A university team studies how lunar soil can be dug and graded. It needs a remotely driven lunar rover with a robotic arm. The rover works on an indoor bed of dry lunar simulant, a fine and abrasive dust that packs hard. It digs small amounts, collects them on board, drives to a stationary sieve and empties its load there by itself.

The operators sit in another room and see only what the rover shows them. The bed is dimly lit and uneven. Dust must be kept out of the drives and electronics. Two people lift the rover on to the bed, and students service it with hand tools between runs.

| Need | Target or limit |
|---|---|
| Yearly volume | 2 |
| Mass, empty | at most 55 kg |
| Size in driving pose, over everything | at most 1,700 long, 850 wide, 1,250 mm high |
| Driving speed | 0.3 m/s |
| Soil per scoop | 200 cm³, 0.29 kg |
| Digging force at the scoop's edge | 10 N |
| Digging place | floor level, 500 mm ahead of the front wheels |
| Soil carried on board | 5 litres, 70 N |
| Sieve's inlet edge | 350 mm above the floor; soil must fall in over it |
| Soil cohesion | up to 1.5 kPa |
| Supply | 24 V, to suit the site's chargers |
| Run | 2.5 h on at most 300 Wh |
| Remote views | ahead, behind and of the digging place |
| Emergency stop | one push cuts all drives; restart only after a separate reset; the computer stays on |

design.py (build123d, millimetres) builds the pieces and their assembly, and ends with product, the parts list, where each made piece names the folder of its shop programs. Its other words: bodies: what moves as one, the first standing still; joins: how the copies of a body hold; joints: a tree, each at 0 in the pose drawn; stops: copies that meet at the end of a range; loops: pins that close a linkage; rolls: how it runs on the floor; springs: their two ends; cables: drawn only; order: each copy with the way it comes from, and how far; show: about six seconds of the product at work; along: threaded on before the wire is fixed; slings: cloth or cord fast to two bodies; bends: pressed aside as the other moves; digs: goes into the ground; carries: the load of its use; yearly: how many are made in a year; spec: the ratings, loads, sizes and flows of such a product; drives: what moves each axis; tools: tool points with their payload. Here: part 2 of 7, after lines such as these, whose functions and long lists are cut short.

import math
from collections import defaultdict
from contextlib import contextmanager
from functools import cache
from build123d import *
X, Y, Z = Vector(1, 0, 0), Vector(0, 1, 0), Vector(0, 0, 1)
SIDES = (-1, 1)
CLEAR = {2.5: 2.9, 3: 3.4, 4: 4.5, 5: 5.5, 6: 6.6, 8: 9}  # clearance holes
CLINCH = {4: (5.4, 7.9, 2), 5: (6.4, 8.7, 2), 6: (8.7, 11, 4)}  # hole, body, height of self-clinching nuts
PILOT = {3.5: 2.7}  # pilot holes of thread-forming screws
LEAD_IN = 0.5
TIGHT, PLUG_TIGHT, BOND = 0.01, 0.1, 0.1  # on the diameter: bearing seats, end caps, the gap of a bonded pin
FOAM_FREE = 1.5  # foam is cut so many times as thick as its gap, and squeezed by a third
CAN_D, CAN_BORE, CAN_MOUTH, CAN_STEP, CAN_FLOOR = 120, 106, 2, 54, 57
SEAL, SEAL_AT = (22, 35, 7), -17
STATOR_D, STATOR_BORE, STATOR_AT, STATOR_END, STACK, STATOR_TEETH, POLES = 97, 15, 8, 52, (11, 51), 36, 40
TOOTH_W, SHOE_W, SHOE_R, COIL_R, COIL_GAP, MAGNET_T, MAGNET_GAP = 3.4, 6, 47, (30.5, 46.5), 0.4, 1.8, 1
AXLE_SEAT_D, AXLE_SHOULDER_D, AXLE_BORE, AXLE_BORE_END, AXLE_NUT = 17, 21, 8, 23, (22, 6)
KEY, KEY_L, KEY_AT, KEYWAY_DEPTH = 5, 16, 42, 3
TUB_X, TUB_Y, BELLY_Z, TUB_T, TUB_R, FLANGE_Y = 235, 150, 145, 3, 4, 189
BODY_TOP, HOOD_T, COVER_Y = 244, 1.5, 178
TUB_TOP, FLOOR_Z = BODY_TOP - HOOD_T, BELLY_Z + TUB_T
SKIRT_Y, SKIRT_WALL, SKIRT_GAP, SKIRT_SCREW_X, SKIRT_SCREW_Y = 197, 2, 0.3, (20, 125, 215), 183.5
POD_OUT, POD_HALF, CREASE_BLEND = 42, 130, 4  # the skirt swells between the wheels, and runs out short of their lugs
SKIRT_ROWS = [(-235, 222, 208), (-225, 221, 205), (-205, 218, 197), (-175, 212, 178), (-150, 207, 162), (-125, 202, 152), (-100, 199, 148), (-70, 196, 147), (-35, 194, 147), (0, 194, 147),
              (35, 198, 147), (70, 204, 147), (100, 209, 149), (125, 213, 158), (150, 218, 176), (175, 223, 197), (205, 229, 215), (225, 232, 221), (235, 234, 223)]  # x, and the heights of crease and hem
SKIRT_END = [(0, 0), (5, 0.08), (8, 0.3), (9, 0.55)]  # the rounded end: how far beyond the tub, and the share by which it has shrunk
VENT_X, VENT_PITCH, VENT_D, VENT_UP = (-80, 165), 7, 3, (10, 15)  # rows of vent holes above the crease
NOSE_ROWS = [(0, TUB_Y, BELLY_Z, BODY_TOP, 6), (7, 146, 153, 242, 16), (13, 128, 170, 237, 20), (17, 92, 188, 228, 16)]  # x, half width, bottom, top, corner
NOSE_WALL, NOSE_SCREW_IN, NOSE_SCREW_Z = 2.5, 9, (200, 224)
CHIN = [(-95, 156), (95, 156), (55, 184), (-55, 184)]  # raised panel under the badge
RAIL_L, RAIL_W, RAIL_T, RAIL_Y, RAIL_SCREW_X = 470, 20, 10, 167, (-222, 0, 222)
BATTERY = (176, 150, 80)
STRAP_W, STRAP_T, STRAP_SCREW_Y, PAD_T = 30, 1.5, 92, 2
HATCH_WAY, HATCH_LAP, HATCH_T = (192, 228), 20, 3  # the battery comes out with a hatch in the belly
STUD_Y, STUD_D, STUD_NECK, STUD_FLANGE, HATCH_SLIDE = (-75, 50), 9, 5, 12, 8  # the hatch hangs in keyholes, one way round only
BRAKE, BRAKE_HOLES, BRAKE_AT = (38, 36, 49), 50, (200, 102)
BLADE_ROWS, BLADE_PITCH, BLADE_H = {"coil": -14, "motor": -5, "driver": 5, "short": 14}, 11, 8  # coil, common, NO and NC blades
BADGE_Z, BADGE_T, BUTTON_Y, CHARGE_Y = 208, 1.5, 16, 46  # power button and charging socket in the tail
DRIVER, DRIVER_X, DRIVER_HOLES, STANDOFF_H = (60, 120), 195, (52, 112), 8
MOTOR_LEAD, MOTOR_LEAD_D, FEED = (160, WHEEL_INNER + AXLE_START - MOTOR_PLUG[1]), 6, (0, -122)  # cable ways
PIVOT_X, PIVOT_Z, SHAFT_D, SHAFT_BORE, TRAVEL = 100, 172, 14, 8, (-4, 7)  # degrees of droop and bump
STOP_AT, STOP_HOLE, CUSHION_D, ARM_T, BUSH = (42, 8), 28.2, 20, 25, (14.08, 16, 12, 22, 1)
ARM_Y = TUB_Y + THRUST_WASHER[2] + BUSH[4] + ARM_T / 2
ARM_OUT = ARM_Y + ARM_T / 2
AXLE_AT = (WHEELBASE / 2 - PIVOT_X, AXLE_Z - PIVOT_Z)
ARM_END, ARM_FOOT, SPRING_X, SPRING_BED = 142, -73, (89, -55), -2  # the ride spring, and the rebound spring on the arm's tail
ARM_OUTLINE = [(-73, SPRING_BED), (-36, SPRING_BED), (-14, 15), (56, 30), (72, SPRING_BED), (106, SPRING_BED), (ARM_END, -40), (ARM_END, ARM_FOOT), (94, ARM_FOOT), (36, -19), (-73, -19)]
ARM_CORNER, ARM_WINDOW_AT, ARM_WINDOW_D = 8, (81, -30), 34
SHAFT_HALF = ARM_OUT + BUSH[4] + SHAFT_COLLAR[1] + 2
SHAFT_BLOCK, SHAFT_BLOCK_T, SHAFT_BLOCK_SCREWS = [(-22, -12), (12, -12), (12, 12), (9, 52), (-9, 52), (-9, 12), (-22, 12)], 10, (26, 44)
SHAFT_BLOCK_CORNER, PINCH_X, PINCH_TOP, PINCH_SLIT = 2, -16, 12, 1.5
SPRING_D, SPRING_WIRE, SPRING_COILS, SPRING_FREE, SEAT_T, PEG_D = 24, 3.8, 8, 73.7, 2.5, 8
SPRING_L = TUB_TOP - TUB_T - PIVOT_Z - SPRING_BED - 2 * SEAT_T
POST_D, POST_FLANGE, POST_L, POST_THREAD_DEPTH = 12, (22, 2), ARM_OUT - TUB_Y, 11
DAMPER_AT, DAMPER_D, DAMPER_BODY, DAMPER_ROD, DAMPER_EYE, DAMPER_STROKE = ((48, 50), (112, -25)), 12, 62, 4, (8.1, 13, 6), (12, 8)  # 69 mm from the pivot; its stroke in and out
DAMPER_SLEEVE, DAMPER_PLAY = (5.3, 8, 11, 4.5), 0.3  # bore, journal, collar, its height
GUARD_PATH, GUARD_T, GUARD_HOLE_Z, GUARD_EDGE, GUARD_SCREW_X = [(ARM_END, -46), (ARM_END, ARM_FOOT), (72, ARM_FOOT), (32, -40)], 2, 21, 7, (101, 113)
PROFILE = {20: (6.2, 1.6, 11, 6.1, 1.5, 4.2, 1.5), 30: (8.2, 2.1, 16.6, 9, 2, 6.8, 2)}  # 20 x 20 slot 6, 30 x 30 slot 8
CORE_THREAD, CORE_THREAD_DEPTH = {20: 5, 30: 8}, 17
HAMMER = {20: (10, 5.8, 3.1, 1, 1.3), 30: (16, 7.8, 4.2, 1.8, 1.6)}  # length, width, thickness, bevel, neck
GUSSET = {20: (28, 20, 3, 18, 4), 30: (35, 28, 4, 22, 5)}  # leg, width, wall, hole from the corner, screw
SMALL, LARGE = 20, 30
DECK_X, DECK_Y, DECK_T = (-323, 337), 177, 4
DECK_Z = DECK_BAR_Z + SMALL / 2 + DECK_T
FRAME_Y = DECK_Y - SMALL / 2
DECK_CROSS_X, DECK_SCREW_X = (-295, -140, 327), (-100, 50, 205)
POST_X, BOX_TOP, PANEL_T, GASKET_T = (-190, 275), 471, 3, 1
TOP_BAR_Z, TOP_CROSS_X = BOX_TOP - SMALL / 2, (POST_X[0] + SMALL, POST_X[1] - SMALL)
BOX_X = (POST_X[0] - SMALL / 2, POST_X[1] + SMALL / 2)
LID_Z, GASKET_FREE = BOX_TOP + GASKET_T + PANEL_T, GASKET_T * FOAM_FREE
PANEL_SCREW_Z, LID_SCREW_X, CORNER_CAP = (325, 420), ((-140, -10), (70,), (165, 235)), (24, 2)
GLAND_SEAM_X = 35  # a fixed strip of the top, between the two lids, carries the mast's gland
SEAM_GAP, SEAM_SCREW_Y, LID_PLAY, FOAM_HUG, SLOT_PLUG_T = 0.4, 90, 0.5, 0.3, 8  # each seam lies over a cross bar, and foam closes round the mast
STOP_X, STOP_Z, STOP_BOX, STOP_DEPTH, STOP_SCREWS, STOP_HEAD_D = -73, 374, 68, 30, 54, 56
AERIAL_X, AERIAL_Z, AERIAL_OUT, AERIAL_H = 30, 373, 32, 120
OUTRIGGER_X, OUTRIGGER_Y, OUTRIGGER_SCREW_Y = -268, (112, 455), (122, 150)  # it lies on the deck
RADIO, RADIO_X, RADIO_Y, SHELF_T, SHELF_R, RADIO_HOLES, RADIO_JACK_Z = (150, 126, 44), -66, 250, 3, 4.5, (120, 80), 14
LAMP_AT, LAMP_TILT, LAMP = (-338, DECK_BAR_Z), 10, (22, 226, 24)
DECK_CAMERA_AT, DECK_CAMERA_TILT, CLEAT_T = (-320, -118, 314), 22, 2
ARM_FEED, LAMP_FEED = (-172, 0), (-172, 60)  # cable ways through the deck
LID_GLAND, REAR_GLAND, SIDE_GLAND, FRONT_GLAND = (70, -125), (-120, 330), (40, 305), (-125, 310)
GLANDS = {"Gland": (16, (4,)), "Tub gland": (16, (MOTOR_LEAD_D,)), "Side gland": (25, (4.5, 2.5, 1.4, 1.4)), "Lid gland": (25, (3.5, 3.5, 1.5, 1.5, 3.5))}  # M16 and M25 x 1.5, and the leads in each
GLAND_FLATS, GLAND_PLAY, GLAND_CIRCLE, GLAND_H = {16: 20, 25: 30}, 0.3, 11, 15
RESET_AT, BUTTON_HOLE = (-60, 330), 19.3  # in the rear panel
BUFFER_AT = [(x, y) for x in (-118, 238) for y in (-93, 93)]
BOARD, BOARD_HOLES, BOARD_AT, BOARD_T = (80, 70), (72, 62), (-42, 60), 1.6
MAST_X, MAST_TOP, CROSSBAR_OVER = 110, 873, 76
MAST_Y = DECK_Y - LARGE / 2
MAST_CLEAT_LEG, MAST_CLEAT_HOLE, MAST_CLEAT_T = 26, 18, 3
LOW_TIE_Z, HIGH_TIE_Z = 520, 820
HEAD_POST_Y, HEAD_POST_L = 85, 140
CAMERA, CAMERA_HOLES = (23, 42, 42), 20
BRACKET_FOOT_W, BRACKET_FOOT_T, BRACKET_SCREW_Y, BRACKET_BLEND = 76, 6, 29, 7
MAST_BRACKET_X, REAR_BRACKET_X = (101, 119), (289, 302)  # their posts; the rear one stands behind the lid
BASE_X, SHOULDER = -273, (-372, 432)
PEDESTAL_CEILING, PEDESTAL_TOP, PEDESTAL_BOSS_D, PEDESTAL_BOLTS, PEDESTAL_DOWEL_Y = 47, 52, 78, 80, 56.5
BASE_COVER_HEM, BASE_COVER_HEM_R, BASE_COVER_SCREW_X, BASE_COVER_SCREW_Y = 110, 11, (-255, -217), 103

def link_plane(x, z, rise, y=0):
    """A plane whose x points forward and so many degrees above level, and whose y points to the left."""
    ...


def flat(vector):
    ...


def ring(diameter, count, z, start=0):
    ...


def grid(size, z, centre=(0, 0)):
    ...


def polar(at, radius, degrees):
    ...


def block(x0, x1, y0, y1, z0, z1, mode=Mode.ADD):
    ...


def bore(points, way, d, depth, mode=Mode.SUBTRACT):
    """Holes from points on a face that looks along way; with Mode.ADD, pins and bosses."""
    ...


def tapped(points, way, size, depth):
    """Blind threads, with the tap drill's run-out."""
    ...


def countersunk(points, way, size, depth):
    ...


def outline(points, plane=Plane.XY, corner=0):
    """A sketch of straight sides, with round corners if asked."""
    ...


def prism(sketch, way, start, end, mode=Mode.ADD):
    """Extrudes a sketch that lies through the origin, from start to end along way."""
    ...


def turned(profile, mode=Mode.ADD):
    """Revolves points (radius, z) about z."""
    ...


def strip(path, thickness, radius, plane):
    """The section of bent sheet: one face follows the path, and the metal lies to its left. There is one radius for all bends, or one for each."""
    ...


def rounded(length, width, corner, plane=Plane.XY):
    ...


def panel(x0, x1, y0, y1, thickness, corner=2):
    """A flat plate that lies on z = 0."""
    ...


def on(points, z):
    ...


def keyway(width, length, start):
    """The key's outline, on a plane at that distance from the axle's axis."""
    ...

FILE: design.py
def make_magnet_ring():
    outside, inside = CAN_BORE / 2 - 0.04, STATOR_D / 2 + 0.5
    with BuildPart() as magnets:
        turned([(inside, STACK[0]), (outside, STACK[0]), (outside, CAN_STEP), (inside + 2, CAN_STEP), (inside + 2, STACK[1]), (inside, STACK[1])])
        with BuildSketch(Plane.XY.offset(STACK[0])):
            with PolarLocations(inside, POLES):
                Rectangle(2 * MAGNET_T, MAGNET_GAP)
        extrude(amount=STACK[1] - STACK[0], mode=Mode.SUBTRACT)
    return magnets.part


def make_key():
    with BuildPart() as key:
        extrude(keyway(KEY, KEY_L, STATOR_BORE / 2 - KEYWAY_DEPTH), KEY)
    return key.part


def make_seal():
    shaft, outside, width = SEAL[0] / 2, SEAL[1] / 2, SEAL[2]
    with BuildPart() as seal:
        turned([(shaft + 1, 0), (outside, 0), (outside, width), (outside - 1.5, width), (outside - 1.5, 1.5), (shaft + 2.5, 1.5), (shaft + 2.5, 6), (shaft + 0.6, 6), (shaft, 5), (shaft + 1, 2)])
    return seal.part


# ---------------------------------------------------------------- suspension
STOP_HOLE_AT = polar((0, 0), math.hypot(*STOP_AT), math.degrees(math.atan2(STOP_AT[1], STOP_AT[0])) - sum(TRAVEL) / 2)
PEG_L = TUB_T
GUARD_SCREWS, GUARD_THREAD_DEPTH = [(x, ARM_FOOT, 0) for x in GUARD_SCREW_X], 10


def make_swing_arm():
    """Alike on both faces, so that one piece serves all four corners. The cushion on the stop post meets each side of its wide hole."""
    with BuildPart() as arm:
        prism(outline(ARM_OUTLINE, corner=ARM_CORNER), Z, -ARM_T / 2, ARM_T / 2)
        for at, d in (((0, 0), BUSH[1]), (STOP_HOLE_AT, STOP_HOLE), (AXLE_AT, AXLE_SEAT_D), (ARM_WINDOW_AT, ARM_WINDOW_D)):
            bore([(*at, ARM_T / 2)], Z, d, ARM_T)
        chamfer([e for e in arm.edges().filter_by(GeomType.CIRCLE) if e.is_closed and e.radius in (BUSH[1] / 2, AXLE_SEAT_D / 2)], LEAD_IN)
        bore([(ARM_END, AXLE_AT[1], 0)], X, 6, ARM_END - AXLE_AT[0])
        bore([(x, SPRING_BED, 0) for x in SPRING_X], Y, PEG_D, PEG_L + 1)
        tapped(GUARD_SCREWS, -Y, 4, GUARD_THREAD_DEPTH)
        for face in SIDES:
            tapped([(*DAMPER_AT[1], face * ARM_T / 2)], Z * face, 5, POST_THREAD_DEPTH)
    return arm.part


def make_lead_guard():
    """A skid under the motor's plug and lead. It has holes along both edges, and serves all four corners."""
    with BuildPart() as guard:
        prism(strip(GUARD_PATH, GUARD_T, GUARD_T + 1, Plane.XY), Z, -GUARD_HOLE_Z - GUARD_EDGE, GUARD_HOLE_Z + GUARD_EDGE)
        bore([(x, y, side * GUARD_HOLE_Z) for x, y, _ in GUARD_SCREWS for side in SIDES], Y, CLEAR[4], GUARD_T)
    return guard.part


def make_cross_shaft():
    """Hollow, and plain from end to end: a block clamps it inside each wall, and a collar holds each arm on."""
    with BuildPart() as shaft:
        Cylinder(SHAFT_D / 2, 2 * SHAFT_HALF)
        chamfer(shaft.edges().filter_by(GeomType.CIRCLE), LEAD_IN)
        Cylinder(SHAFT_BORE / 2, 2 * SHAFT_HALF, mode=Mode.SUBTRACT)
    return shaft.part


def make_shaft_block():
    """A screw across the slit draws it shut on the cross shaft."""
    with BuildPart() as clamp:
        prism(outline(SHAFT_BLOCK, corner=SHAFT_BLOCK_CORNER), Z, -SHAFT_BLOCK_T / 2, SHAFT_BLOCK_T / 2)
        bore([(0, 0, SHAFT_BLOCK_T / 2)], Z, SHAFT_D, SHAFT_BLOCK_T)
        block(SHAFT_BLOCK[0][0], 0, -PINCH_SLIT / 2, PINCH_SLIT / 2, -SHAFT_BLOCK_T, SHAFT_BLOCK_T, Mode.SUBTRACT)
        bore([(0, y, SHAFT_BLOCK_T / 2) for y in SHAFT_BLOCK_SCREWS], Z, 6, SHAFT_BLOCK_T)
        bore([(PINCH_X, PINCH_TOP, 0)], Y, CLEAR[4], PINCH_TOP)
        bore([(PINCH_X, -PINCH_TOP, 0)], -Y, 4, PINCH_TOP)
    return clamp.part


POST_PROFILE = [(POST_D / 2 - LEAD_IN, POST_L), (POST_D / 2, POST_L - LEAD_IN), (POST_D / 2, POST_FLANGE[1]), (POST_FLANGE[0] / 2, POST_FLANGE[1]), (POST_FLANGE[0] / 2, 0)]


def make_wall_post():
    """z = 0 on the tub's wall. It carries a stop cushion, or a damper's upper eye."""
    with BuildPart() as post:
        turned([(0, POST_L), *POST_PROFILE, (0, 0)])
        tapped([(0, 0, POST_L)], Z, 5, POST_THREAD_DEPTH)
        tapped([(0, 0, 0)], -Z, 5, POST_THREAD_DEPTH)
    return post.part


DAMPER_L, DAMPER_SLEEVE_L = math.dist(*DAMPER_AT), DAMPER_SLEEVE[3] + DAMPER_EYE[2] + DAMPER_PLAY
DAMPER_Y, PISTON = ARM_OUT + (DAMPER_SLEEVE[3] + DAMPER_SLEEVE_L) / 2, (9, 36, 41)  # the piston's diameter and ends
DAMPER_SLEEVE_PROFILE = [(DAMPER_SLEEVE[1] / 2 - 0.3, DAMPER_SLEEVE_L), (DAMPER_SLEEVE[1] / 2, DAMPER_SLEEVE_L - 0.3), (DAMPER_SLEEVE[1] / 2, DAMPER_SLEEVE[3]), (DAMPER_SLEEVE[2] / 2, DAMPER_SLEEVE[3]), (DAMPER_SLEEVE[2] / 2, 0)]


def make_damper_sleeve():
    """Its screw clamps it tight, and the damper's eye turns on it."""
    with BuildPart() as sleeve:
        turned([(DAMPER_SLEEVE[0] / 2, DAMPER_SLEEVE_L), *DAMPER_SLEEVE_PROFILE, (DAMPER_SLEEVE[0] / 2, 0)])
    return sleeve.part


def damper_eye(z):
    inside, outside, width = DAMPER_EYE
    bore([(0, width / 2, z)], Y, outside, width, Mode.ADD)
    bore([(0, width / 2, z)], Y, inside, width)


def make_damper_body():
    """Along z from its eye."""
    with BuildPart() as body:
        turned([(0, 0), (DAMPER_ROD / 2, 0), (DAMPER_ROD / 2, 9), (DAMPER_D / 2, 11), (DAMPER_D / 2, DAMPER_BODY), (0, DAMPER_BODY)])
        bore([(0, 0, PISTON[2] + DAMPER_STROKE[1])], Z, PISTON[0] + 0.1, PISTON[2] - PISTON[1] + sum(DAMPER_STROKE))
        bore([(0, 0, DAMPER_BODY)], Z, DAMPER_ROD + 0.1, DAMPER_BODY - PISTON[2])
        damper_eye(0)
    return body.part


def make_damper_rod():
    with BuildPart() as rod:
        turned([(0, PISTON[1]), (PISTON[0] / 2, PISTON[1]), (PISTON[0] / 2, PISTON[2]), (DAMPER_ROD / 2, PISTON[2]), (DAMPER_ROD / 2, DAMPER_L), (0, DAMPER_L)])
        damper_eye(DAMPER_L)
    return rod.part


SEAT_SPIGOT_R, SEAT_SPIGOT_L = SPRING_D / 2 - SPRING_WIRE - 0.3, 8
SEAT_SPIGOT = [(SEAT_SPIGOT_R - 1, SEAT_T + SEAT_SPIGOT_L), (SEAT_SPIGOT_R, SEAT_T + SEAT_SPIGOT_L - 1), (SEAT_SPIGOT_R, SEAT_T), (SPRING_D / 2, SEAT_T)]
SEAT_PEG = [(PEG_D / 2 - 0.4, -PEG_L), (PEG_D / 2 - 0.1, 0.3 - PEG_L), (PEG_D / 2 - 0.1, 0), (SPRING_D / 2 - 1.5, 0), (SPRING_D / 2, 1)]


def make_spring_seat():
    with BuildPart() as seat:
        turned([(0, -PEG_L), *SEAT_PEG, *SEAT_SPIGOT[::-1], (0, SEAT_T + SEAT_SPIGOT_L)])
    return seat.part


def make_spring():
    return sleeve_of(SPRING_D - 2 * SPRING_WIRE, SPRING_D, SPRING_L)


def make_bush():
    inside, outside, length, flange, thickness = BUSH
    with BuildPart() as bush:
        turned([(inside / 2, thickness), (flange / 2, thickness), (flange / 2, 0), (outside / 2, 0), (outside / 2, thickness - length), (inside / 2, thickness - length)])
    return bush.part


# ---------------------------------------------------------------- chassis
def by_pivots(points):
    """Points of the swing arm's plane, at both ends of the rover, in its x and z."""
    return [(end * (PIVOT_X + x), PIVOT_Z + z) for end in SIDES for x, z in points]


SHAFT_AT, WALL_POSTS, SHAFT_BLOCK_BOLTS = by_pivots([(0, 0)]), by_pivots([STOP_AT, DAMPER_AT[0]]), by_pivots([(0, z) for z in SHAFT_BLOCK_SCREWS])
SPRING_XY = [(end * (PIVOT_X + x), side * ARM_Y) for end in SIDES for side in SIDES for x in SPRING_X]
RAIL_SCREWS = [(x, side * RAIL_Y) for side in SIDES for x in RAIL_SCREW_X]
DECK_SCREWS = [(x, side * RAIL_Y) for side in SIDES for x in DECK_SCREW_X]
SKIRT_SCREWS = [(end * x, side * SKIRT_SCREW_Y) for end in SIDES for side in SIDES for x in SKIRT_SCREW_X]
STRAP_SCREWS = [(0, side * STRAP_SCREW_Y) for side in SIDES]
HATCH_SCREWS = [(x, side * (HATCH_WAY[1] + HATCH_LAP) / 2) for side in SIDES for x in (-80, 0, 80)]
HATCH_STUDS = [(end * (HATCH_WAY[0] + HATCH_LAP + 2) / 2, y) for end in SIDES for y in STUD_Y]
BRAKES = [(end * BRAKE_AT[0], side * BRAKE_AT[1]) for end in SIDES for side in SIDES]
BRAKE_SCREWS = [(x + end * BRAKE_HOLES / 2, y) for x, y in BRAKES for end in SIDES]
DRIVER_SCREWS = [p[:2] for end in SIDES for p in grid(DRIVER_HOLES, 0, (end * DRIVER_X, 0))]
MOTOR_LEADS = [(end * MOTOR_LEAD[0], side * MOTOR_LEAD[1]) for end in SIDES for side in SIDES]
GROMMET_HOLE, GROMMET_BORE, STANDOFF_HOLE = 20, 15, 4.2


def make_tub():
    wall = TUB_Y
    path = [(-FLANGE_Y, TUB_TOP - TUB_T), (-wall, TUB_TOP - TUB_T), (-wall, BELLY_Z), (wall, BELLY_Z), (wall, TUB_TOP - TUB_T), (FLANGE_Y, TUB_TOP - TUB_T)]
    with BuildPart() as tub:
        prism(strip(path, TUB_T, TUB_R, Plane.YZ), X, -TUB_X, TUB_X)
        bore([(x, wall, z) for x, z in SHAFT_AT], Y, SHAFT_D + 0.5, 2 * wall)
        bore([(x, wall, z) for x, z in SHAFT_BLOCK_BOLTS], Y, CLEAR[6], 2 * wall)
        bore([(x, wall, z) for x, z in WALL_POSTS], Y, CLEAR[5], 2 * wall)
        bore([(end * (TUB_X - NOSE_SCREW_IN), wall, z) for end in SIDES for z in NOSE_SCREW_Z], Y, 4, 2 * wall)
        bore(on(SPRING_XY, TUB_TOP), Z, PEG_D, TUB_T)
        bore(on(RAIL_SCREWS, TUB_TOP), Z, CLINCH[5][0], TUB_T)
        bore(on(SKIRT_SCREWS, TUB_TOP), Z, 4, TUB_T)
        bore(on(HATCH_SCREWS, FLOOR_Z), Z, CLINCH[5][0], TUB_T)
        extrude(rounded(*HATCH_WAY, 1, Plane.XY.offset(BELLY_Z)), TUB_T, mode=Mode.SUBTRACT)
        bore(on(HATCH_STUDS, FLOOR_Z), Z, STUD_D + BOND, TUB_T)
        bore(on(BRAKE_SCREWS, FLOOR_Z), Z, 4, TUB_T)
        bore(on(DRIVER_SCREWS, FLOOR_Z), Z, STANDOFF_HOLE, TUB_T)
        bore(on(MOTOR_LEADS, FLOOR_Z), Z, gland_hole("Tub gland"), TUB_T)
    return tub.part


def make_body_cover():
    with BuildPart() as cover:
        panel(-TUB_X, TUB_X, -COVER_Y, COVER_Y, HOOD_T)
        bore(on(RAIL_SCREWS + DECK_SCREWS, HOOD_T), Z, CLEAR[5], HOOD_T)
        bore(on([FEED], HOOD_T), Z, GROMMET_HOLE, HOOD_T)
    return cover.part


def skirt_section(x, crease, hem):
    """A lip on the tub's flange, a round shoulder down to the crease, and a flank that tucks in under it."""
    out, lip = POD_OUT * max(0, 1 - abs(x / POD_HALF) ** 3) ** 2, COVER_Y + SKIRT_GAP
    with BuildSketch(Plane.YZ.offset(x + SKIRT_GAP * x / TUB_X)) as section:
        with BuildLine():
            ends = []
            for top, less in ((TUB_TOP + SKIRT_WALL, 0), (TUB_TOP, SKIRT_WALL * (1 + out / POD_OUT / 3))):
                ridge, knee, foot = Vector(SKIRT_Y + out - less, crease), Vector(SKIRT_Y + out / 2 - 0.7 * less - 0.5, top), Vector(SKIRT_Y - less, hem)
                above, below = (ridge + (to - ridge).normalized() * CREASE_BLEND for to in (knee, foot))
                Line((lip, top), (FLANGE_Y, top))
                Bezier((FLANGE_Y, top), knee, above)
                Bezier(above, ridge, below)
                Line(below, foot)
                ends.append(((lip, top), foot))
            for across in zip(*ends):
                Line(*across)
        make_face()
    return section.sketch


def skirt_end(end):
    """It closes the skirt over the suspension, as far in as the nose or tail."""
    _, crease, hem = SKIRT_ROWS[-(end > 0)]
    wide, high = SKIRT_Y - TUB_Y, TUB_TOP + SKIRT_WALL + SKIRT_GAP - hem
    plane = lambda x: Plane((end * (TUB_X + SKIRT_GAP + x), TUB_Y + SKIRT_GAP + wide / 2, hem + high / 2), x_dir=Y, z_dir=X)
    with BuildPart() as cap:
        loft([Pos(0, -share * high / 2) * rounded(wide - share * high, high * (1 - share), 5 * (1 - share / 2), plane(x)) for x, share in SKIRT_END])
    return cap.part


@cache
def skirt(end):
    """The front or rear half of the body's right side."""
    # The side is parted in the middle to fit the printer
    cap, sections = skirt_end(end), [skirt_section(*row) for row in SKIRT_ROWS]
    crease = lambda x: next(a[1] + (b[1] - a[1]) * (x - a[0]) / (b[0] - a[0]) for a, b in zip(SKIRT_ROWS, SKIRT_ROWS[1:]) if x <= b[0])
    vents = [(x, SKIRT_Y + POD_OUT, crease(x) + up) for k, up in enumerate(VENT_UP) for x in range(VENT_X[0] + 4 * k * VENT_PITCH, VENT_X[1] - 6 * k * VENT_PITCH, VENT_PITCH) if x * end > VENT_D]
    with BuildPart() as shell:
        loft(sections)
        split(bisect_by=Plane((end * SKIRT_GAP, 0, 0), z_dir=X * end))
        add(cap)
        bore(vents, Y, VENT_D, SKIRT_Y + POD_OUT - FLANGE_Y)
        bore([(end * x, SKIRT_SCREW_Y, TUB_TOP + SKIRT_WALL) for x in SKIRT_SCREW_X], Z, CLEAR[4], SKIRT_WALL + 1)
    return shell.part


def make_skirt_front_left():
    return skirt(-1).mirror(Plane.XZ)


def make_skirt_front_right():
    return skirt(-1)


def make_skirt_rear_left():
    return skirt(1).mirror(Plane.XZ)


def make_skirt_rear_right():
    return skirt(1)


def nose_section(x, half, low, high, corner, wall=0):
    return rounded(2 * (half - wall), high - low - 2 * wall, max(corner - wall, 1), Plane((x, 0, (low + high) / 2), x_dir=Y, z_dir=X))


TAIL_FACE, TAIL_WALL, TONGUE_TOP = NOSE_ROWS[-1][0] + BADGE_T, NOSE_WALL + BADGE_T, TUB_TOP - GASKET_T


def make_nose():
    tip, inner = NOSE_ROWS[-1][0], TUB_Y - TUB_T - 0.2
    with BuildPart() as dome:
        loft([nose_section(*row) for row in NOSE_ROWS])
    with BuildPart() as chin:
        add(Pos(BADGE_T, 0, 0) * dome.part)
        prism(outline(CHIN, Plane.YZ, 3), X, 0, TAIL_FACE, Mode.INTERSECT)
    with BuildPart() as nose:
        add([dome.part, chin.part])
        loft([nose_section(x - NOSE_WALL, *size, NOSE_WALL) for x, *size in NOSE_ROWS], mode=Mode.SUBTRACT)
        block(-1, GASKET_T, -TUB_Y - 1, TUB_Y + 1, BELLY_Z - 1, BODY_TOP + 1, Mode.SUBTRACT)  # the rim stands back for its gasket
        prism(outline([(y, BADGE_Z + z) for y, z in ((-88, 0), (-70, 4), (-60, 14), (60, 14), (70, 4), (88, 0), (70, -4), (60, -14), (-60, -14), (-70, -4))], Plane.YZ), X, tip - 1, TAIL_FACE)  # badge
        block(-NOSE_SCREW_IN, GASKET_T + NOSE_WALL, -inner, inner, TONGUE_TOP - NOSE_WALL, TONGUE_TOP)  # a tongue under the cover's edge, with room for foam
        for side in SIDES:
            block(GASKET_T, GASKET_T + NOSE_WALL, side * inner, side * (TUB_Y + 0.1), TUB_TOP - TUB_T - TUB_R, BODY_TOP)  # an ear shuts the gap over the tub's bend
            block(-2 * NOSE_SCREW_IN, 4, side * inner, side * (inner - 9), NOSE_SCREW_Z[0] - 8, NOSE_SCREW_Z[1] + 8)
            block(0, 8, side * (inner - 3.5), side * (inner - 9), NOSE_SCREW_Z[0] - 8, NOSE_SCREW_Z[1])
            bore([(-NOSE_SCREW_IN, side * inner, z) for z in NOSE_SCREW_Z], Y * side, PILOT[3.5], 9)
    return nose.part


def make_tail():
    with BuildPart() as tail:
        add(make_nose())
        for y, d in ((BUTTON_Y, BUTTON_HOLE), (CHARGE_Y, 16.3)):
            bore([(TAIL_FACE, -y, BADGE_Z)], X, d, TAIL_WALL)
        bore([(TAIL_FACE, -CHARGE_Y, BADGE_Z)], X, 24, BADGE_T)
    return tail.part


def make_end_gasket():
    """Stuck on the rim of nose or tail, which squeezes it against the tub's end; drawn in the nose's place."""
    with BuildPart() as gasket:
        prism(strip([(-TUB_Y, TONGUE_TOP), (-TUB_Y, BELLY_Z), (TUB_Y, BELLY_Z), (TUB_Y, TONGUE_TOP)], TUB_T, TUB_R, Plane.YZ), X, GASKET_T - GASKET_FREE, GASKET_T)
    return gasket.part


def make_cover_gasket():
    """Stuck on the tongue of nose or tail, under the body cover; its ends reach into the gaps over the tub's bends."""
    with BuildPart() as gasket:
        block(-NOSE_SCREW_IN, 0, -TUB_Y - 1, TUB_Y + 1, TONGUE_TOP, TONGUE_TOP + GASKET_FREE)
    return gasket.part


def make_power_button():
    """z = 0 on the panel."""
    with BuildPart() as button:
        turned([(0, -32), (8, -32), (8, -14), (9.5, -14), (9.5, 0), (11, 0), (11, 0.8), (9.5, 1.8), (7.5, 1.8), (7.5, 1.4), (0, 1.4)])
    return button.part


def make_charge_socket():
    """GX16; z = 0 on the panel's back."""
    with BuildPart() as socket:
        turned([(0, -12), (5, -12), (5, -7.5), (8, -7.5), (8, -2.5), (9.5, -2.5), (9.5, 0), (8, 0), (8, 11.5), (6.6, 11.5), (6.6, 2), (0, 2)])
        bore(ring(7.6, 2, 9), Z, 2, 7, Mode.ADD)
    return socket.part


HATCH_TOP = BELLY_Z - GASKET_T
BATTERY_Z = HATCH_TOP + STRAP_T


def hatch_blank(thickness):
    extrude(rounded(*(way + 2 * HATCH_LAP for way in HATCH_WAY), 8), thickness)
    bore(on(HATCH_SCREWS, thickness), Z, CLEAR[5], thickness)
    for x, y in HATCH_STUDS:
        extrude(Pos(x, y - HATCH_SLIDE / 2) * keyhole(), thickness, mode=Mode.SUBTRACT)


def keyhole():
    with BuildSketch() as sketch:
        SlotCenterToCenter(HATCH_SLIDE, STUD_NECK + 0.4, rotation=90)
        with Locations((0, -HATCH_SLIDE / 2)):
            Circle(STUD_D / 2 + 0.3)
    return sketch.sketch


STUD_HEAD_AT = -TUB_T - GASKET_FREE - HATCH_T - 0.2
STUD_PROFILE = [(STUD_D / 2 - 1.5, STUD_HEAD_AT - 2.5), (STUD_D / 2, STUD_HEAD_AT - 1), (STUD_D / 2, 0), (STUD_FLANGE / 2, 0), (STUD_FLANGE / 2, 1.5)]


def make_hatch_stud():
    """z = 0 on the tub's floor, where its flange bears; the pointed head leads the hatch in."""
    with BuildPart() as stud:
        turned([(0, STUD_PROFILE[0][1]), *STUD_PROFILE, (0, STUD_PROFILE[-1][1])])
        turned([(STUD_NECK / 2, STUD_HEAD_AT), (STUD_D, STUD_HEAD_AT), (STUD_D, -TUB_T), (STUD_NECK / 2, -TUB_T)], Mode.SUBTRACT)
    return stud.part


def make_hatch():
    with BuildPart() as hatch:
        hatch_blank(HATCH_T)
        bore(on(STRAP_SCREWS, HATCH_T), Z, CLINCH[5][0], HATCH_T)
    return hatch.part


def make_hatch_gasket():
    with BuildPart() as gasket:
        hatch_blank(GASKET_FREE)
        extrude(rounded(*HATCH_WAY, 1), GASKET_FREE, mode=Mode.SUBTRACT)
    return gasket.part


def make_battery_tray():
    half, wide = BATTERY[0] / 2 + 2 + STRAP_T, STRAP_SCREW_Y + 10
    with BuildPart() as tray:
        prism(strip([(-half, 16), (-half, 0), (half, 0), (half, 16)], STRAP_T, STRAP_T, Plane.XZ), Y, -wide, wide)
        bore(on(STRAP_SCREWS, STRAP_T), Z, CLEAR[5], STRAP_T)
    return tray.part


def make_battery_strap():
    half, high, foot = BATTERY[1] / 2 + 1, BATTERY[2] + PAD_T, STRAP_SCREW_Y + 10
    with BuildPart() as strap:
        prism(strip([(-foot, 0), (-half, 0), (-half, high), (half, high), (half, 0), (foot, 0)], STRAP_T, STRAP_T, Plane.YZ), X, -STRAP_W / 2, STRAP_W / 2)
        bore(on(STRAP_SCREWS, STRAP_T), Z, CLEAR[5], STRAP_T)
    return strap.part


def make_battery_pad():
    with BuildPart() as pad:
        panel(-STRAP_W / 2, STRAP_W / 2, 5 - BATTERY[1] / 2, BATTERY[1] / 2 - 5, PAD_T * FOAM_FREE)
    return pad.part


def make_battery():
    with BuildPart() as battery:
        extrude(rounded(*BATTERY[:2], 6), BATTERY[2])
        for x in (30, 56):  # keyed sockets: load; charger and power button
            block(x, x + 20, -BATTERY[1] / 2 - 10, 0, 55, 67)
    return battery.part


def make_driver_board():
    with BuildPart() as board:
        extrude(rounded(*DRIVER, 3), BOARD_T)
        bore(grid(DRIVER_HOLES, BOARD_T), Z, CLEAR[3], BOARD_T)
    return board.part


def make_driver_parts():
    """Heat sink over the two bridges, bus capacitors and plugs."""
    with BuildPart() as parts:
        block(-8, 22, -44, 44, BOARD_T, 6)
        for x in range(-8, 22, 4):
            block(x, x + 1.5, -44, 44, 6, 20)
        bore([(-13, y, 18) for y in (-36, -24, 24, 36)], Z, 11, 18 - BOARD_T, Mode.ADD)
        block(-28, -7, -10, 10, BOARD_T, 12)
        for side in SIDES:
            block(0, 20, side * 43, side * 58, BOARD_T, 12)  # phases
            block(-20, 0, side * 47, side * 53, BOARD_T, 12)  # Hall sensors
    return parts.part


def make_brake_relay():
    """A pole for each phase."""
    with BuildPart() as relay:
        eared(BRAKE, BRAKE_HOLES)
        for row, x in BLADE_ROWS.items():
            for pole in SIDES if row == "coil" else (-1, 0, 1):
                block(x - 0.4, x + 0.4, pole * BLADE_PITCH - 3, pole * BLADE_PITCH + 3, BRAKE[2], BRAKE[2] + BLADE_H)
    return relay.part


def make_rail():
    with BuildPart() as rail:
        block(-RAIL_L / 2, RAIL_L / 2, -RAIL_W / 2, RAIL_W / 2, 0, RAIL_T)
        countersunk([(x, 0, RAIL_T) for x in RAIL_SCREW_X], Z, 5, RAIL_T)
        bore([(x, 0, RAIL_T) for x in DECK_SCREW_X], Z, 5, RAIL_T)
    return rail.part


# ---------------------------------------------------------------- slotted bars, along z from 0
def groove(size, mouth):
    """The outline of the slot that looks along x, up to that distance from the bar's axis."""
    slot, lip, wide, deep, web, _, _ = PROFILE[size]
    half, slant = size / 2, web / math.sqrt(2)
    side = [(mouth, slot / 2), (half - lip, slot / 2), (half - lip, wide / 2), (wide / 2 + slant, wide / 2), (half - deep, half - deep - slant)]
    return side + [(x, -y) for x, y in side[::-1]]


def profile_section(size):
    core, corner = PROFILE[size][5:]
    with BuildSketch() as section:
        RectangleRounded(size, size, corner)
        with PolarLocations(0, 4):
            Polygon(*groove(size, size / 2 + 1), align=None, mode=Mode.SUBTRACT)
        Circle(core / 2, mode=Mode.SUBTRACT)
    return section.sketch


COUNTERBORE = {5: 9.5, 8: 14}
FRAME_CROSS_L, MAST_TIE_L = 2 * FRAME_Y - SMALL, 2 * MAST_Y - LARGE
FRONT_TOP_L, REAR_TOP_L = MAST_X - LARGE / 2 - BOX_X[0], BOX_X[1] - MAST_X - LARGE / 2


def deck_side_holes(side):
    """Screws from below into the posts, from above into the rail, from outside into the cross bars."""
    return ([(x - DECK_X[0], -X, 5, True) for x in POST_X] + [(x - DECK_X[0], X, 5, False) for x in DECK_SCREW_X]
            + [(x - DECK_X[0], Y * -side, 5, True) for x in DECK_CROSS_X])


SEAM_X = MAST_X + (LARGE + SMALL) / 2


def top_side_holes(side, *more):
    return [(SMALL / 2, X, 5, True)] + [(z, Y * side, 5, True) for z in (SMALL * 1.5, *more)]

# size, length, tapped ends, cross holes as (z, the side that the screw comes from, screw, counterbored)
BARS = {
    "Deck bar left": (SMALL, DECK_X[1] - DECK_X[0], (), deck_side_holes(-1)),
    "Deck bar right": (SMALL, DECK_X[1] - DECK_X[0], (), deck_side_holes(1)),
    "Cross bar": (SMALL, FRAME_CROSS_L, (0, 1), []),
    "Box post": (SMALL, BOX_TOP - SMALL - DECK_Z, (0, 1), []),
    "Top bar front left": (SMALL, FRONT_TOP_L, (), top_side_holes(1, GLAND_SEAM_X - BOX_X[0])),
    "Top bar front right": (SMALL, FRONT_TOP_L, (), top_side_holes(-1, GLAND_SEAM_X - BOX_X[0])),
    "Top bar rear left": (SMALL, REAR_TOP_L, (), top_side_holes(-1, BOX_X[1] - SEAM_X)),
    "Top bar rear right": (SMALL, REAR_TOP_L, (), top_side_holes(1, BOX_X[1] - SEAM_X)),
    "Outrigger": (LARGE, OUTRIGGER_Y[1] - OUTRIGGER_Y[0], (), [(y - OUTRIGGER_Y[0], X, 5, True) for y in OUTRIGGER_SCREW_Y]),
    "Mast post": (LARGE, MAST_TOP - DECK_Z, (1,), [(z - DECK_Z, X, 8, True) for z in (LOW_TIE_Z, HIGH_TIE_Z)]),
    "Mast tie": (LARGE, MAST_TIE_L, (0, 1), []),
    "Mast crossbar": (LARGE, 2 * DECK_Y + CROSSBAR_OVER, (), [(DECK_Y + side * MAST_Y, X, 8, True) for side in SIDES]),
    "Head post": (LARGE, HEAD_POST_L, (), []),
    "Head bar": (LARGE, 2 * HEAD_POST_Y - LARGE, (), []),
}


def slotted_bar(name):
    size, length, ends, holes = BARS[name]
    with BuildPart() as bar:
        extrude(profile_section(size), length)
        for end in ends:
            bore([(0, 0, end * length)], Z if end else -Z, CORE_THREAD[size], CORE_THREAD_DEPTH)
        for z, way, screw, sunk in holes:
            bore([Z * z + way * size / 2], way, CLEAR[screw], size)
            if sunk:
                bore([Z * z + way * size / 2], way, COUNTERBORE[screw], PROFILE[size][3])
    return bar.part


def make_deck_bar_left():
    return slotted_bar("Deck bar left")


def make_deck_bar_right():
    return slotted_bar("Deck bar right")


def make_cross_bar():
    return slotted_bar("Cross bar")


def make_box_post():
    return slotted_bar("Box post")


def make_top_bar_front_left():
    return slotted_bar("Top bar front left")


def make_top_bar_front_right():
    return slotted_bar("Top bar front right")


def make_top_bar_rear_left():
    return slotted_bar("Top bar rear left")


def make_top_bar_rear_right():
    return slotted_bar("Top bar rear right")


def make_outrigger():
    return slotted_bar("Outrigger")


def make_mast_post():
    return slotted_bar("Mast post")


def make_mast_tie():
    return slotted_bar("Mast tie")


def make_mast_crossbar():
    return slotted_bar("Mast crossbar")


def make_head_post():
    return slotted_bar("Head post")


def make_head_bar():
    return slotted_bar("Head bar")


def make_end_cap(size):
    """The crush ribs of its peg are drawn as a plain peg"""
    with BuildPart() as cap:
        extrude(rounded(size, size, PROFILE[size][6]), 3)
        bore([(0, 0, 0)], Z, PROFILE[size][5] + PLUG_TIGHT, 6, Mode.ADD)
    return cap.part


def make_slot_plug():
    """Foam, cut a little wide: it stops a mast post's slot where that passes the lid."""
    with BuildPart() as plug:
        extrude(offset(outline(groove(LARGE, LARGE / 2 - FOAM_HUG)), FOAM_HUG, kind=Kind.INTERSECTION), SLOT_PLUG_T, dir=Z)
    return plug.part


def make_gusset(size):
    """Its corner lies on the y axis, its legs along x and z."""
    leg, width, wall, hole, screw = GUSSET[size]
    with BuildPart() as gusset:
        prism(outline([(0, 0), (leg, 0), (leg, wall), (wall, leg), (0, leg)], Plane.XZ), Y, -width / 2, width / 2)
        block(wall, leg, 2.5 - width / 2, width / 2 - 2.5, wall, leg, Mode.SUBTRACT)
        bore([(hole, 0, wall)], Z, CLEAR[screw], wall)
        bore([(wall, 0, hole)], X, CLEAR[screw], wall)
    return gusset.part


def make_mast_cleat():
    """Ties a mast post to the deck or to a top bar. The bar's slot lies to one side of the post's, so its leg has a hole for either side."""
    with BuildPart() as cleat:
        prism(strip([(0, MAST_CLEAT_LEG), (0, 0), (MAST_CLEAT_LEG, 0)], MAST_CLEAT_T, MAST_CLEAT_T + 1, Plane.XZ), Y, -12, 12)
        bore([(MAST_CLEAT_HOLE, side * (FRAME_Y - MAST_Y), MAST_CLEAT_T) for side in SIDES], Z, CLEAR[4], MAST_CLEAT_T)
        bore([(MAST_CLEAT_T, 0, MAST_CLEAT_HOLE)], X, CLEAR[4], MAST_CLEAT_T)
    return cleat.part


def make_hammer_nut(size, thread):
    length, width, thick, bevel, neck = HAMMER[size]
    with BuildPart() as nut:
        prism(outline([(-length / 2, 0), (-length / 2, bevel - thick), (bevel - length / 2, -thick), (length / 2 - bevel, -thick), (length / 2, bevel - thick), (length / 2, 0)], Plane.YZ), X, -width / 2, width / 2)
        for across, height, mode in ((length, -thick, Mode.INTERSECT), (width, neck, Mode.ADD)):
            with BuildSketch() as plan:
                Rectangle(width, across)
                fillet([v for v in plan.vertices() if v.X * v.Y > 0], width * 0.45)  # two corners are round, so that it can turn one way
            extrude(amount=height, mode=mode)
        bore([(0, 0, neck)], Z, thread, neck + thick)
    return nut.part


# ---------------------------------------------------------------- deck and box
PEDESTAL_BOLT_XY = [p[:2] for p in grid((PEDESTAL_BOLTS, PEDESTAL_BOLTS), 0, (BASE_X, 0))]
DECK_GUSSET_X = BOX_X[0] - PANEL_T
DECK_CAMERA = link_plane(DECK_CAMERA_AT[0], DECK_CAMERA_AT[2], -DECK_CAMERA_TILT, DECK_CAMERA_AT[1])
BASE_COVER_SCREWS = [(x, side * BASE_COVER_SCREW_Y) for x in BASE_COVER_SCREW_X for side in SIDES]
DECK_CAMERA_SCREWS = [(DECK_CAMERA_AT[0] + 42, DECK_CAMERA_AT[1] + side * 10) for side in SIDES]
MAST_FOOT_SCREWS = [(MAST_X + end * (LARGE / 2 + MAST_CLEAT_HOLE), side * FRAME_Y) for end in SIDES for side in SIDES]
BUS_HOLE = (BASE_X + 32, 0)
OUTRIGGER_SCREWS = [(OUTRIGGER_X, y) for y in OUTRIGGER_SCREW_Y]


def make_deck():
    with BuildPart() as deck:
        panel(*DECK_X, -DECK_Y, DECK_Y, DECK_T)
        bore([(x, side * FRAME_Y, DECK_T) for x in POST_X for side in SIDES], Z, CLEAR[5], DECK_T)
        bore(on(MAST_FOOT_SCREWS, DECK_T), Z, CLEAR[4], DECK_T)
        bore(on(DECK_SCREWS, DECK_T), Z, CLEAR[5], DECK_T)
        bore([(DECK_GUSSET_X - GUSSET[SMALL][3], side * FRAME_Y, DECK_T) for side in SIDES], Z, CLEAR[4], DECK_T)
        bore(on(BUFFER_AT, DECK_T), Z, CLEAR[4], DECK_T)
        bore(on(PEDESTAL_BOLT_XY, DECK_T), Z, CLINCH[6][0], DECK_T)
        bore(on(OUTRIGGER_SCREWS, DECK_T), Z, CLINCH[5][0], DECK_T)
        bore([(BASE_X, side * PEDESTAL_DOWEL_Y, DECK_T) for side in SIDES], Z, 4.2, DECK_T)
        bore(on(DECK_CAMERA_SCREWS + BASE_COVER_SCREWS, DECK_T), Z, 4, DECK_T)
        bore(on([FEED, ARM_FEED, LAMP_FEED, BUS_HOLE], DECK_T), Z, GROMMET_HOLE, DECK_T)
    return deck.part


# Panels are drawn in the rover's x (sides) or y (ends) and z.
PANEL_Z = (DECK_Z, BOX_TOP)
SIDE_SCREWS = [(x, z) for x in (*POST_X, MAST_X) for z in PANEL_SCREW_Z]
STOP_SCREW_XZ = [p[:2] for p in grid((STOP_SCREWS, STOP_SCREWS), 0, (STOP_X, STOP_Z))]
SHELF_Z, SHELF_SCREWS, SHELF_OUT = DECK_Z - 2, [(-45, 28), (45, 28)], RADIO_Y - DECK_Y - PANEL_T
END_SCREWS = {"front": [(side * FRAME_Y, z) for side in SIDES for z in (DECK_Z + GUSSET[SMALL][3], PANEL_SCREW_Z[1])], "rear": [(side * FRAME_Y, z) for side in SIDES for z in PANEL_SCREW_Z]}


def gland_hole(name):
    """A lead's plug passes through it before the gland is closed round the lead."""
    return GLANDS[name][0] + GLAND_PLAY


def side_panel(holes):
    with BuildPart() as side:
        panel(BOX_X[0] - PANEL_T, BOX_X[1] + PANEL_T, DECK_Z - DECK_T, BOX_TOP, PANEL_T)
        for points, d in [(SIDE_SCREWS, CLEAR[4]), ([(AERIAL_X, AERIAL_Z)], CLEAR[6]), *holes]:
            bore(on(points, PANEL_T), Z, d, PANEL_T)
    return side.part


def make_left_panel():
    return side_panel([([(STOP_X, STOP_Z)], 48), (STOP_SCREW_XZ, CLEAR[4])])


def make_right_panel():
    return side_panel([([SIDE_GLAND], gland_hole("Side gland")), ([(RADIO_X + x, SHELF_Z + z) for x, z in SHELF_SCREWS], CLEAR[4])])


def end_panel(screws, *holes):
    with BuildPart() as end:
        panel(-DECK_Y, DECK_Y, *PANEL_Z, PANEL_T)
        bore(on(screws, PANEL_T), Z, CLEAR[4], PANEL_T)
        for point, d in holes:
            bore(on([point], PANEL_T), Z, d, PANEL_T)
    return end.part


def make_front_panel():
    return end_panel(END_SCREWS["front"], (FRONT_GLAND, gland_hole("Gland")))


def make_rear_panel():
    return end_panel(END_SCREWS["rear"], (REAR_GLAND, gland_hole("Gland")), (RESET_AT, BUTTON_HOLE))


LID_X, LID_Y = (BOX_X[0] - PANEL_T, BOX_X[1] + PANEL_T), DECK_Y + PANEL_T
POST_FACE_X, POST_FACE_Y = (MAST_X - LARGE / 2, MAST_X + LARGE / 2), DECK_Y - LARGE
FRONT_LID_SCREWS, GLAND_PANEL_SCREWS, REAR_LID_SCREWS = ([(x, side * FRAME_Y) for side in SIDES for x in xs] for xs in LID_SCREW_X)
LID_SCREWS = FRONT_LID_SCREWS + GLAND_PANEL_SCREWS + REAR_LID_SCREWS
SEAM_SCREWS = [(x, side * SEAM_SCREW_Y) for x in (GLAND_SEAM_X, SEAM_X) for side in SIDES]
REAR_BRACKET_SCREWS, REAR_FOOT_X = [(TOP_CROSS_X[1], side * BRACKET_SCREW_Y) for side in SIDES], (TOP_CROSS_X[1] - 8, REAR_BRACKET_X[1])


def front_blank(start, end, play, thickness):
    """Its notches for the mast posts are open to the rear."""
    panel(start, end, -LID_Y, LID_Y, thickness)
    for side in SIDES:
        block(POST_FACE_X[0] - play, end, side * (POST_FACE_Y - play), side * LID_Y, 0, thickness, Mode.SUBTRACT)
    bore(on(LID_SCREWS + SEAM_SCREWS, thickness), Z, CLEAR[4], thickness)


def rear_blank(start, play, thickness):
    """Notched round the foot of the hopper's bracket, which stands on the frame."""
    panel(start, LID_X[1], -LID_Y, LID_Y, thickness)
    block(REAR_FOOT_X[0] - play, LID_X[1], -BRACKET_FOOT_W / 2 - play, BRACKET_FOOT_W / 2 + play, 0, thickness, Mode.SUBTRACT)
    bore(on(REAR_LID_SCREWS + SEAM_SCREWS, thickness), Z, CLEAR[4], thickness)


def make_front_lid():
    """Over isolator, meter and fuses; no lead passes through it."""
    with BuildPart() as lid:
        panel(LID_X[0], GLAND_SEAM_X - SEAM_GAP / 2, -LID_Y, LID_Y, PANEL_T)
        bore(on(FRONT_LID_SCREWS + SEAM_SCREWS, PANEL_T), Z, CLEAR[4], PANEL_T)
    return lid.part


def make_gland_panel():
    with BuildPart() as top:
        front_blank(GLAND_SEAM_X + SEAM_GAP / 2, SEAM_X - SEAM_GAP / 2, LID_PLAY, PANEL_T)
        bore(on([LID_GLAND], PANEL_T), Z, gland_hole("Lid gland"), PANEL_T)
    return top.part


def make_corner_cap():
    size, thickness = CORNER_CAP
    with BuildPart() as cap:
        panel(-size / 2, size / 2, -size / 2, size / 2, thickness)
    return cap.part


def make_rear_lid():
    with BuildPart() as lid:
        rear_blank(POST_FACE_X[1] + LID_PLAY, LID_PLAY, PANEL_T)
        block(MAST_X, SEAM_X + SEAM_GAP / 2, LID_PLAY - SEAM_GAP - POST_FACE_Y, POST_FACE_Y + SEAM_GAP - LID_PLAY, 0, PANEL_T, Mode.SUBTRACT)  # an ear is left behind each post
    return lid.part


def make_front_gasket():
    """Stuck on the bars, under the front lid and the gland panel; it presses on the mast posts, and butts on the rear gasket."""
    with BuildPart() as gasket:
        front_blank(LID_X[0], POST_FACE_X[1] - FOAM_HUG, -FOAM_HUG, GASKET_FREE)
        for start, end in ((TOP_CROSS_X[0], GLAND_SEAM_X - SMALL / 2), (GLAND_SEAM_X, POST_FACE_X[0] - 6)):
            block(start + SMALL / 2, end, SMALL - DECK_Y, DECK_Y - SMALL, 0, GASKET_FREE, Mode.SUBTRACT)
        block(GLAND_SEAM_X + SMALL / 2, SEAM_X, 6 - POST_FACE_Y, POST_FACE_Y - 6, 0, GASKET_FREE, Mode.SUBTRACT)
    return gasket.part


def make_rear_gasket():
    """A closed frame, stuck on the bars: the edges of rear lid and gland panel lie on it."""
    with BuildPart() as gasket:
        rear_blank(POST_FACE_X[1] - FOAM_HUG, -FOAM_HUG, GASKET_FREE)
        block(SEAM_X + SMALL / 2, TOP_CROSS_X[1] - SMALL / 2 - 5, SMALL - DECK_Y, DECK_Y - SMALL, 0, GASKET_FREE, Mode.SUBTRACT)
    return gasket.part


def make_stop_housing():
    """z = 0 on the panel."""
    with BuildPart() as housing:
        extrude(rounded(STOP_BOX, STOP_BOX, 6), STOP_DEPTH)
        fillet(housing.edges().group_by(Axis.Z)[-1], 2)
        extrude(rounded(STOP_BOX - 5, STOP_BOX - 5, 4), STOP_DEPTH - 3, mode=Mode.SUBTRACT)
        bore(grid((STOP_SCREWS, STOP_SCREWS), STOP_DEPTH - 1), Z, 12, STOP_DEPTH - 1, Mode.ADD)
        bore(grid((STOP_SCREWS, STOP_SCREWS), STOP_DEPTH), Z, CLEAR[4], STOP_DEPTH)
        bore([(0, 0, STOP_DEPTH)], Z, 22.3, 3)  # 22 mm operator
        bore([(STOP_BOX / 2, 0, 14)], X, 6, STOP_BOX)
    return housing.part


def make_stop_button():
    """z = 0 on the housing's face."""
    r = STOP_HEAD_D / 2
    with BuildPart() as button:
        turned([(0, -12), (11, -12), (11, 0), (15, 0), (15, 11), (12, 11), (12, 15), (r - 2, 17), (r, 19), (r, 29), (r - 3, 34), (r - 12, 38), (r - 13, 38), (r - 13, 37), (r - 14, 37), (r - 14, 38.5), (0, 39)])
    return button.part


def make_stop_contacts():
    with BuildPart() as contacts:
        turned([(11, -3), (14.5, -3), (14.5, -12), (11, -12)])
        block(-15, 15, -13, 13, -47, -12)
    return contacts.part


def make_aerial():
    """z = 0 on the panel; the blade stands along y."""
    with BuildPart() as aerial:
        turned([(0, -9), (3, -9), (3, 0), (5, 0), (5, 8), (3.5, 9), (3.5, AERIAL_OUT), (0, AERIAL_OUT)])
        prism(rounded(AERIAL_H + 7, 14, 6, Plane((0, (AERIAL_H - 7) / 2, AERIAL_OUT), x_dir=Y, z_dir=X)), X, -3.5, 3.5)
    return aerial.part


def make_radio_shelf():
    """y = 0 on the right panel."""
    with BuildPart() as shelf:
        prism(strip([(0, 40), (0, 0), (SHELF_OUT + RADIO[1] / 2, 0)], SHELF_T, SHELF_R, Plane.YZ), X, -RADIO[0] / 2, RADIO[0] / 2)
        bore([(x, SHELF_T, z) for x, z in SHELF_SCREWS], Y, CLEAR[4], SHELF_T)
        bore(grid(RADIO_HOLES, SHELF_T, (0, SHELF_OUT)), Z, CLEAR[4], SHELF_T)
    return shelf.part


def make_radio():
    with BuildPart() as radio:
        extrude(rounded(*RADIO[:2], 4), RADIO[2])
        chamfer(radio.edges().group_by(Axis.Z)[-1], 1.5)
        bore([(x, RADIO[1] / 2, z) for x in (-15, 15) for z in (12, 22, 32)], Y, 3, 1)  # lamps
        block(RADIO[0] / 2 - 12, RADIO[0] / 2, -8, 8, 19, 33, Mode.SUBTRACT)  # network socket
        bore([(-RADIO[0] / 2, 0, RADIO_JACK_Z)], -X, 8, 6)  # supply socket
        bore(grid(RADIO_HOLES, 0), -Z, 4, 8)
    return radio.part


def make_lamp():
    """It shines along x."""
    with BuildPart() as lamp:
        prism(rounded(LAMP[0], LAMP[2], 3, Plane.XZ), Y, -LAMP[1] / 2, LAMP[1] / 2)
        block(LAMP[0] / 2 - 3, LAMP[0], 5 - LAMP[1] / 2, LAMP[1] / 2 - 5, -9, 9, Mode.SUBTRACT)
        for z in (-7, 0, 7):
            block(-LAMP[0], 4 - LAMP[0] / 2, 8 - LAMP[1] / 2, LAMP[1] / 2 - 8, z - 2, z + 2, Mode.SUBTRACT)  # cooling ribs
        for side in SIDES:
            bore([(0, side * LAMP[1] / 2, 0)], Y * side, 5, 10)
            prism(rounded(LAMP[0] + 1, LAMP[2] + 1, 3, Plane.XZ) - rounded(LAMP[0] - 1, LAMP[2] - 1, 2.5, Plane.XZ), Y * side, LAMP[1] / 2 - 4, LAMP[1] / 2 - 3.5, Mode.SUBTRACT)  # seam of the end cap
    return lamp.part


def make_lamp_lens():
    with BuildPart() as lens:
        block(LAMP[0] / 2 - 3, LAMP[0] / 2 - 1.5, 5 - LAMP[1] / 2, LAMP[1] / 2 - 5, -9, 9)
        bore([(LAMP[0] / 2 - 0.5, y, z) for y in range(-96, 97, 8) for z in (-5.5, 0, 5.5)], X, 4.5, 1, Mode.ADD)
    return lens.part


LAMP_REACH, LAMP_FOOT = DECK_CROSS_X[0] - SMALL / 2 - LAMP_AT[0], 16


def make_lamp_bracket():
    """Its foot lies on x = 0 and points outward along y; alike above and below."""
    with BuildPart() as bracket:
        prism(strip([(LAMP_REACH + 9, 0), (0, 0), (0, LAMP_FOOT + 9)][::-1], CLEAT_T, CLEAT_T, Plane.XY), Z, -9, 9)
        bore([(LAMP_REACH, CLEAT_T, 0)], Y, CLEAR[5], CLEAT_T)
        bore([(CLEAT_T, LAMP_FOOT, 0)], X, CLEAR[4], CLEAT_T)
    return bracket.part


def make_camera_cleat():
    """Drawn in the rover's x and z, on the deck's face under the camera."""
    origin = Vector(DECK_CAMERA_AT[0], DECK_CAMERA_AT[1], DECK_Z)
    top, back = (DECK_CAMERA.from_local_coords((-CAMERA[0] / 2, 0, z)) - origin for z in (14, 0))
    knee = back.X - back.Z * math.tan(-math.radians(DECK_CAMERA_TILT))
    with BuildPart() as cleat:
        prism(strip([flat(top), (knee, 0), (50, 0)], CLEAT_T, CLEAT_T, Plane.XZ), Y, -18, 18)
        bore([Vector(x, y, DECK_Z + CLEAT_T) - origin for x, y in DECK_CAMERA_SCREWS], Z, CLEAR[4], CLEAT_T)
        bore([back + Y * side * CAMERA_HOLES / 2 for side in SIDES], DECK_CAMERA.x_dir, CLEAR[3], CLEAT_T)
    return cleat.part


# ---------------------------------------------------------------- electronics
def pair(at, pitch):
    return [(at[0] + side * pitch / 2, at[1]) for side in SIDES]
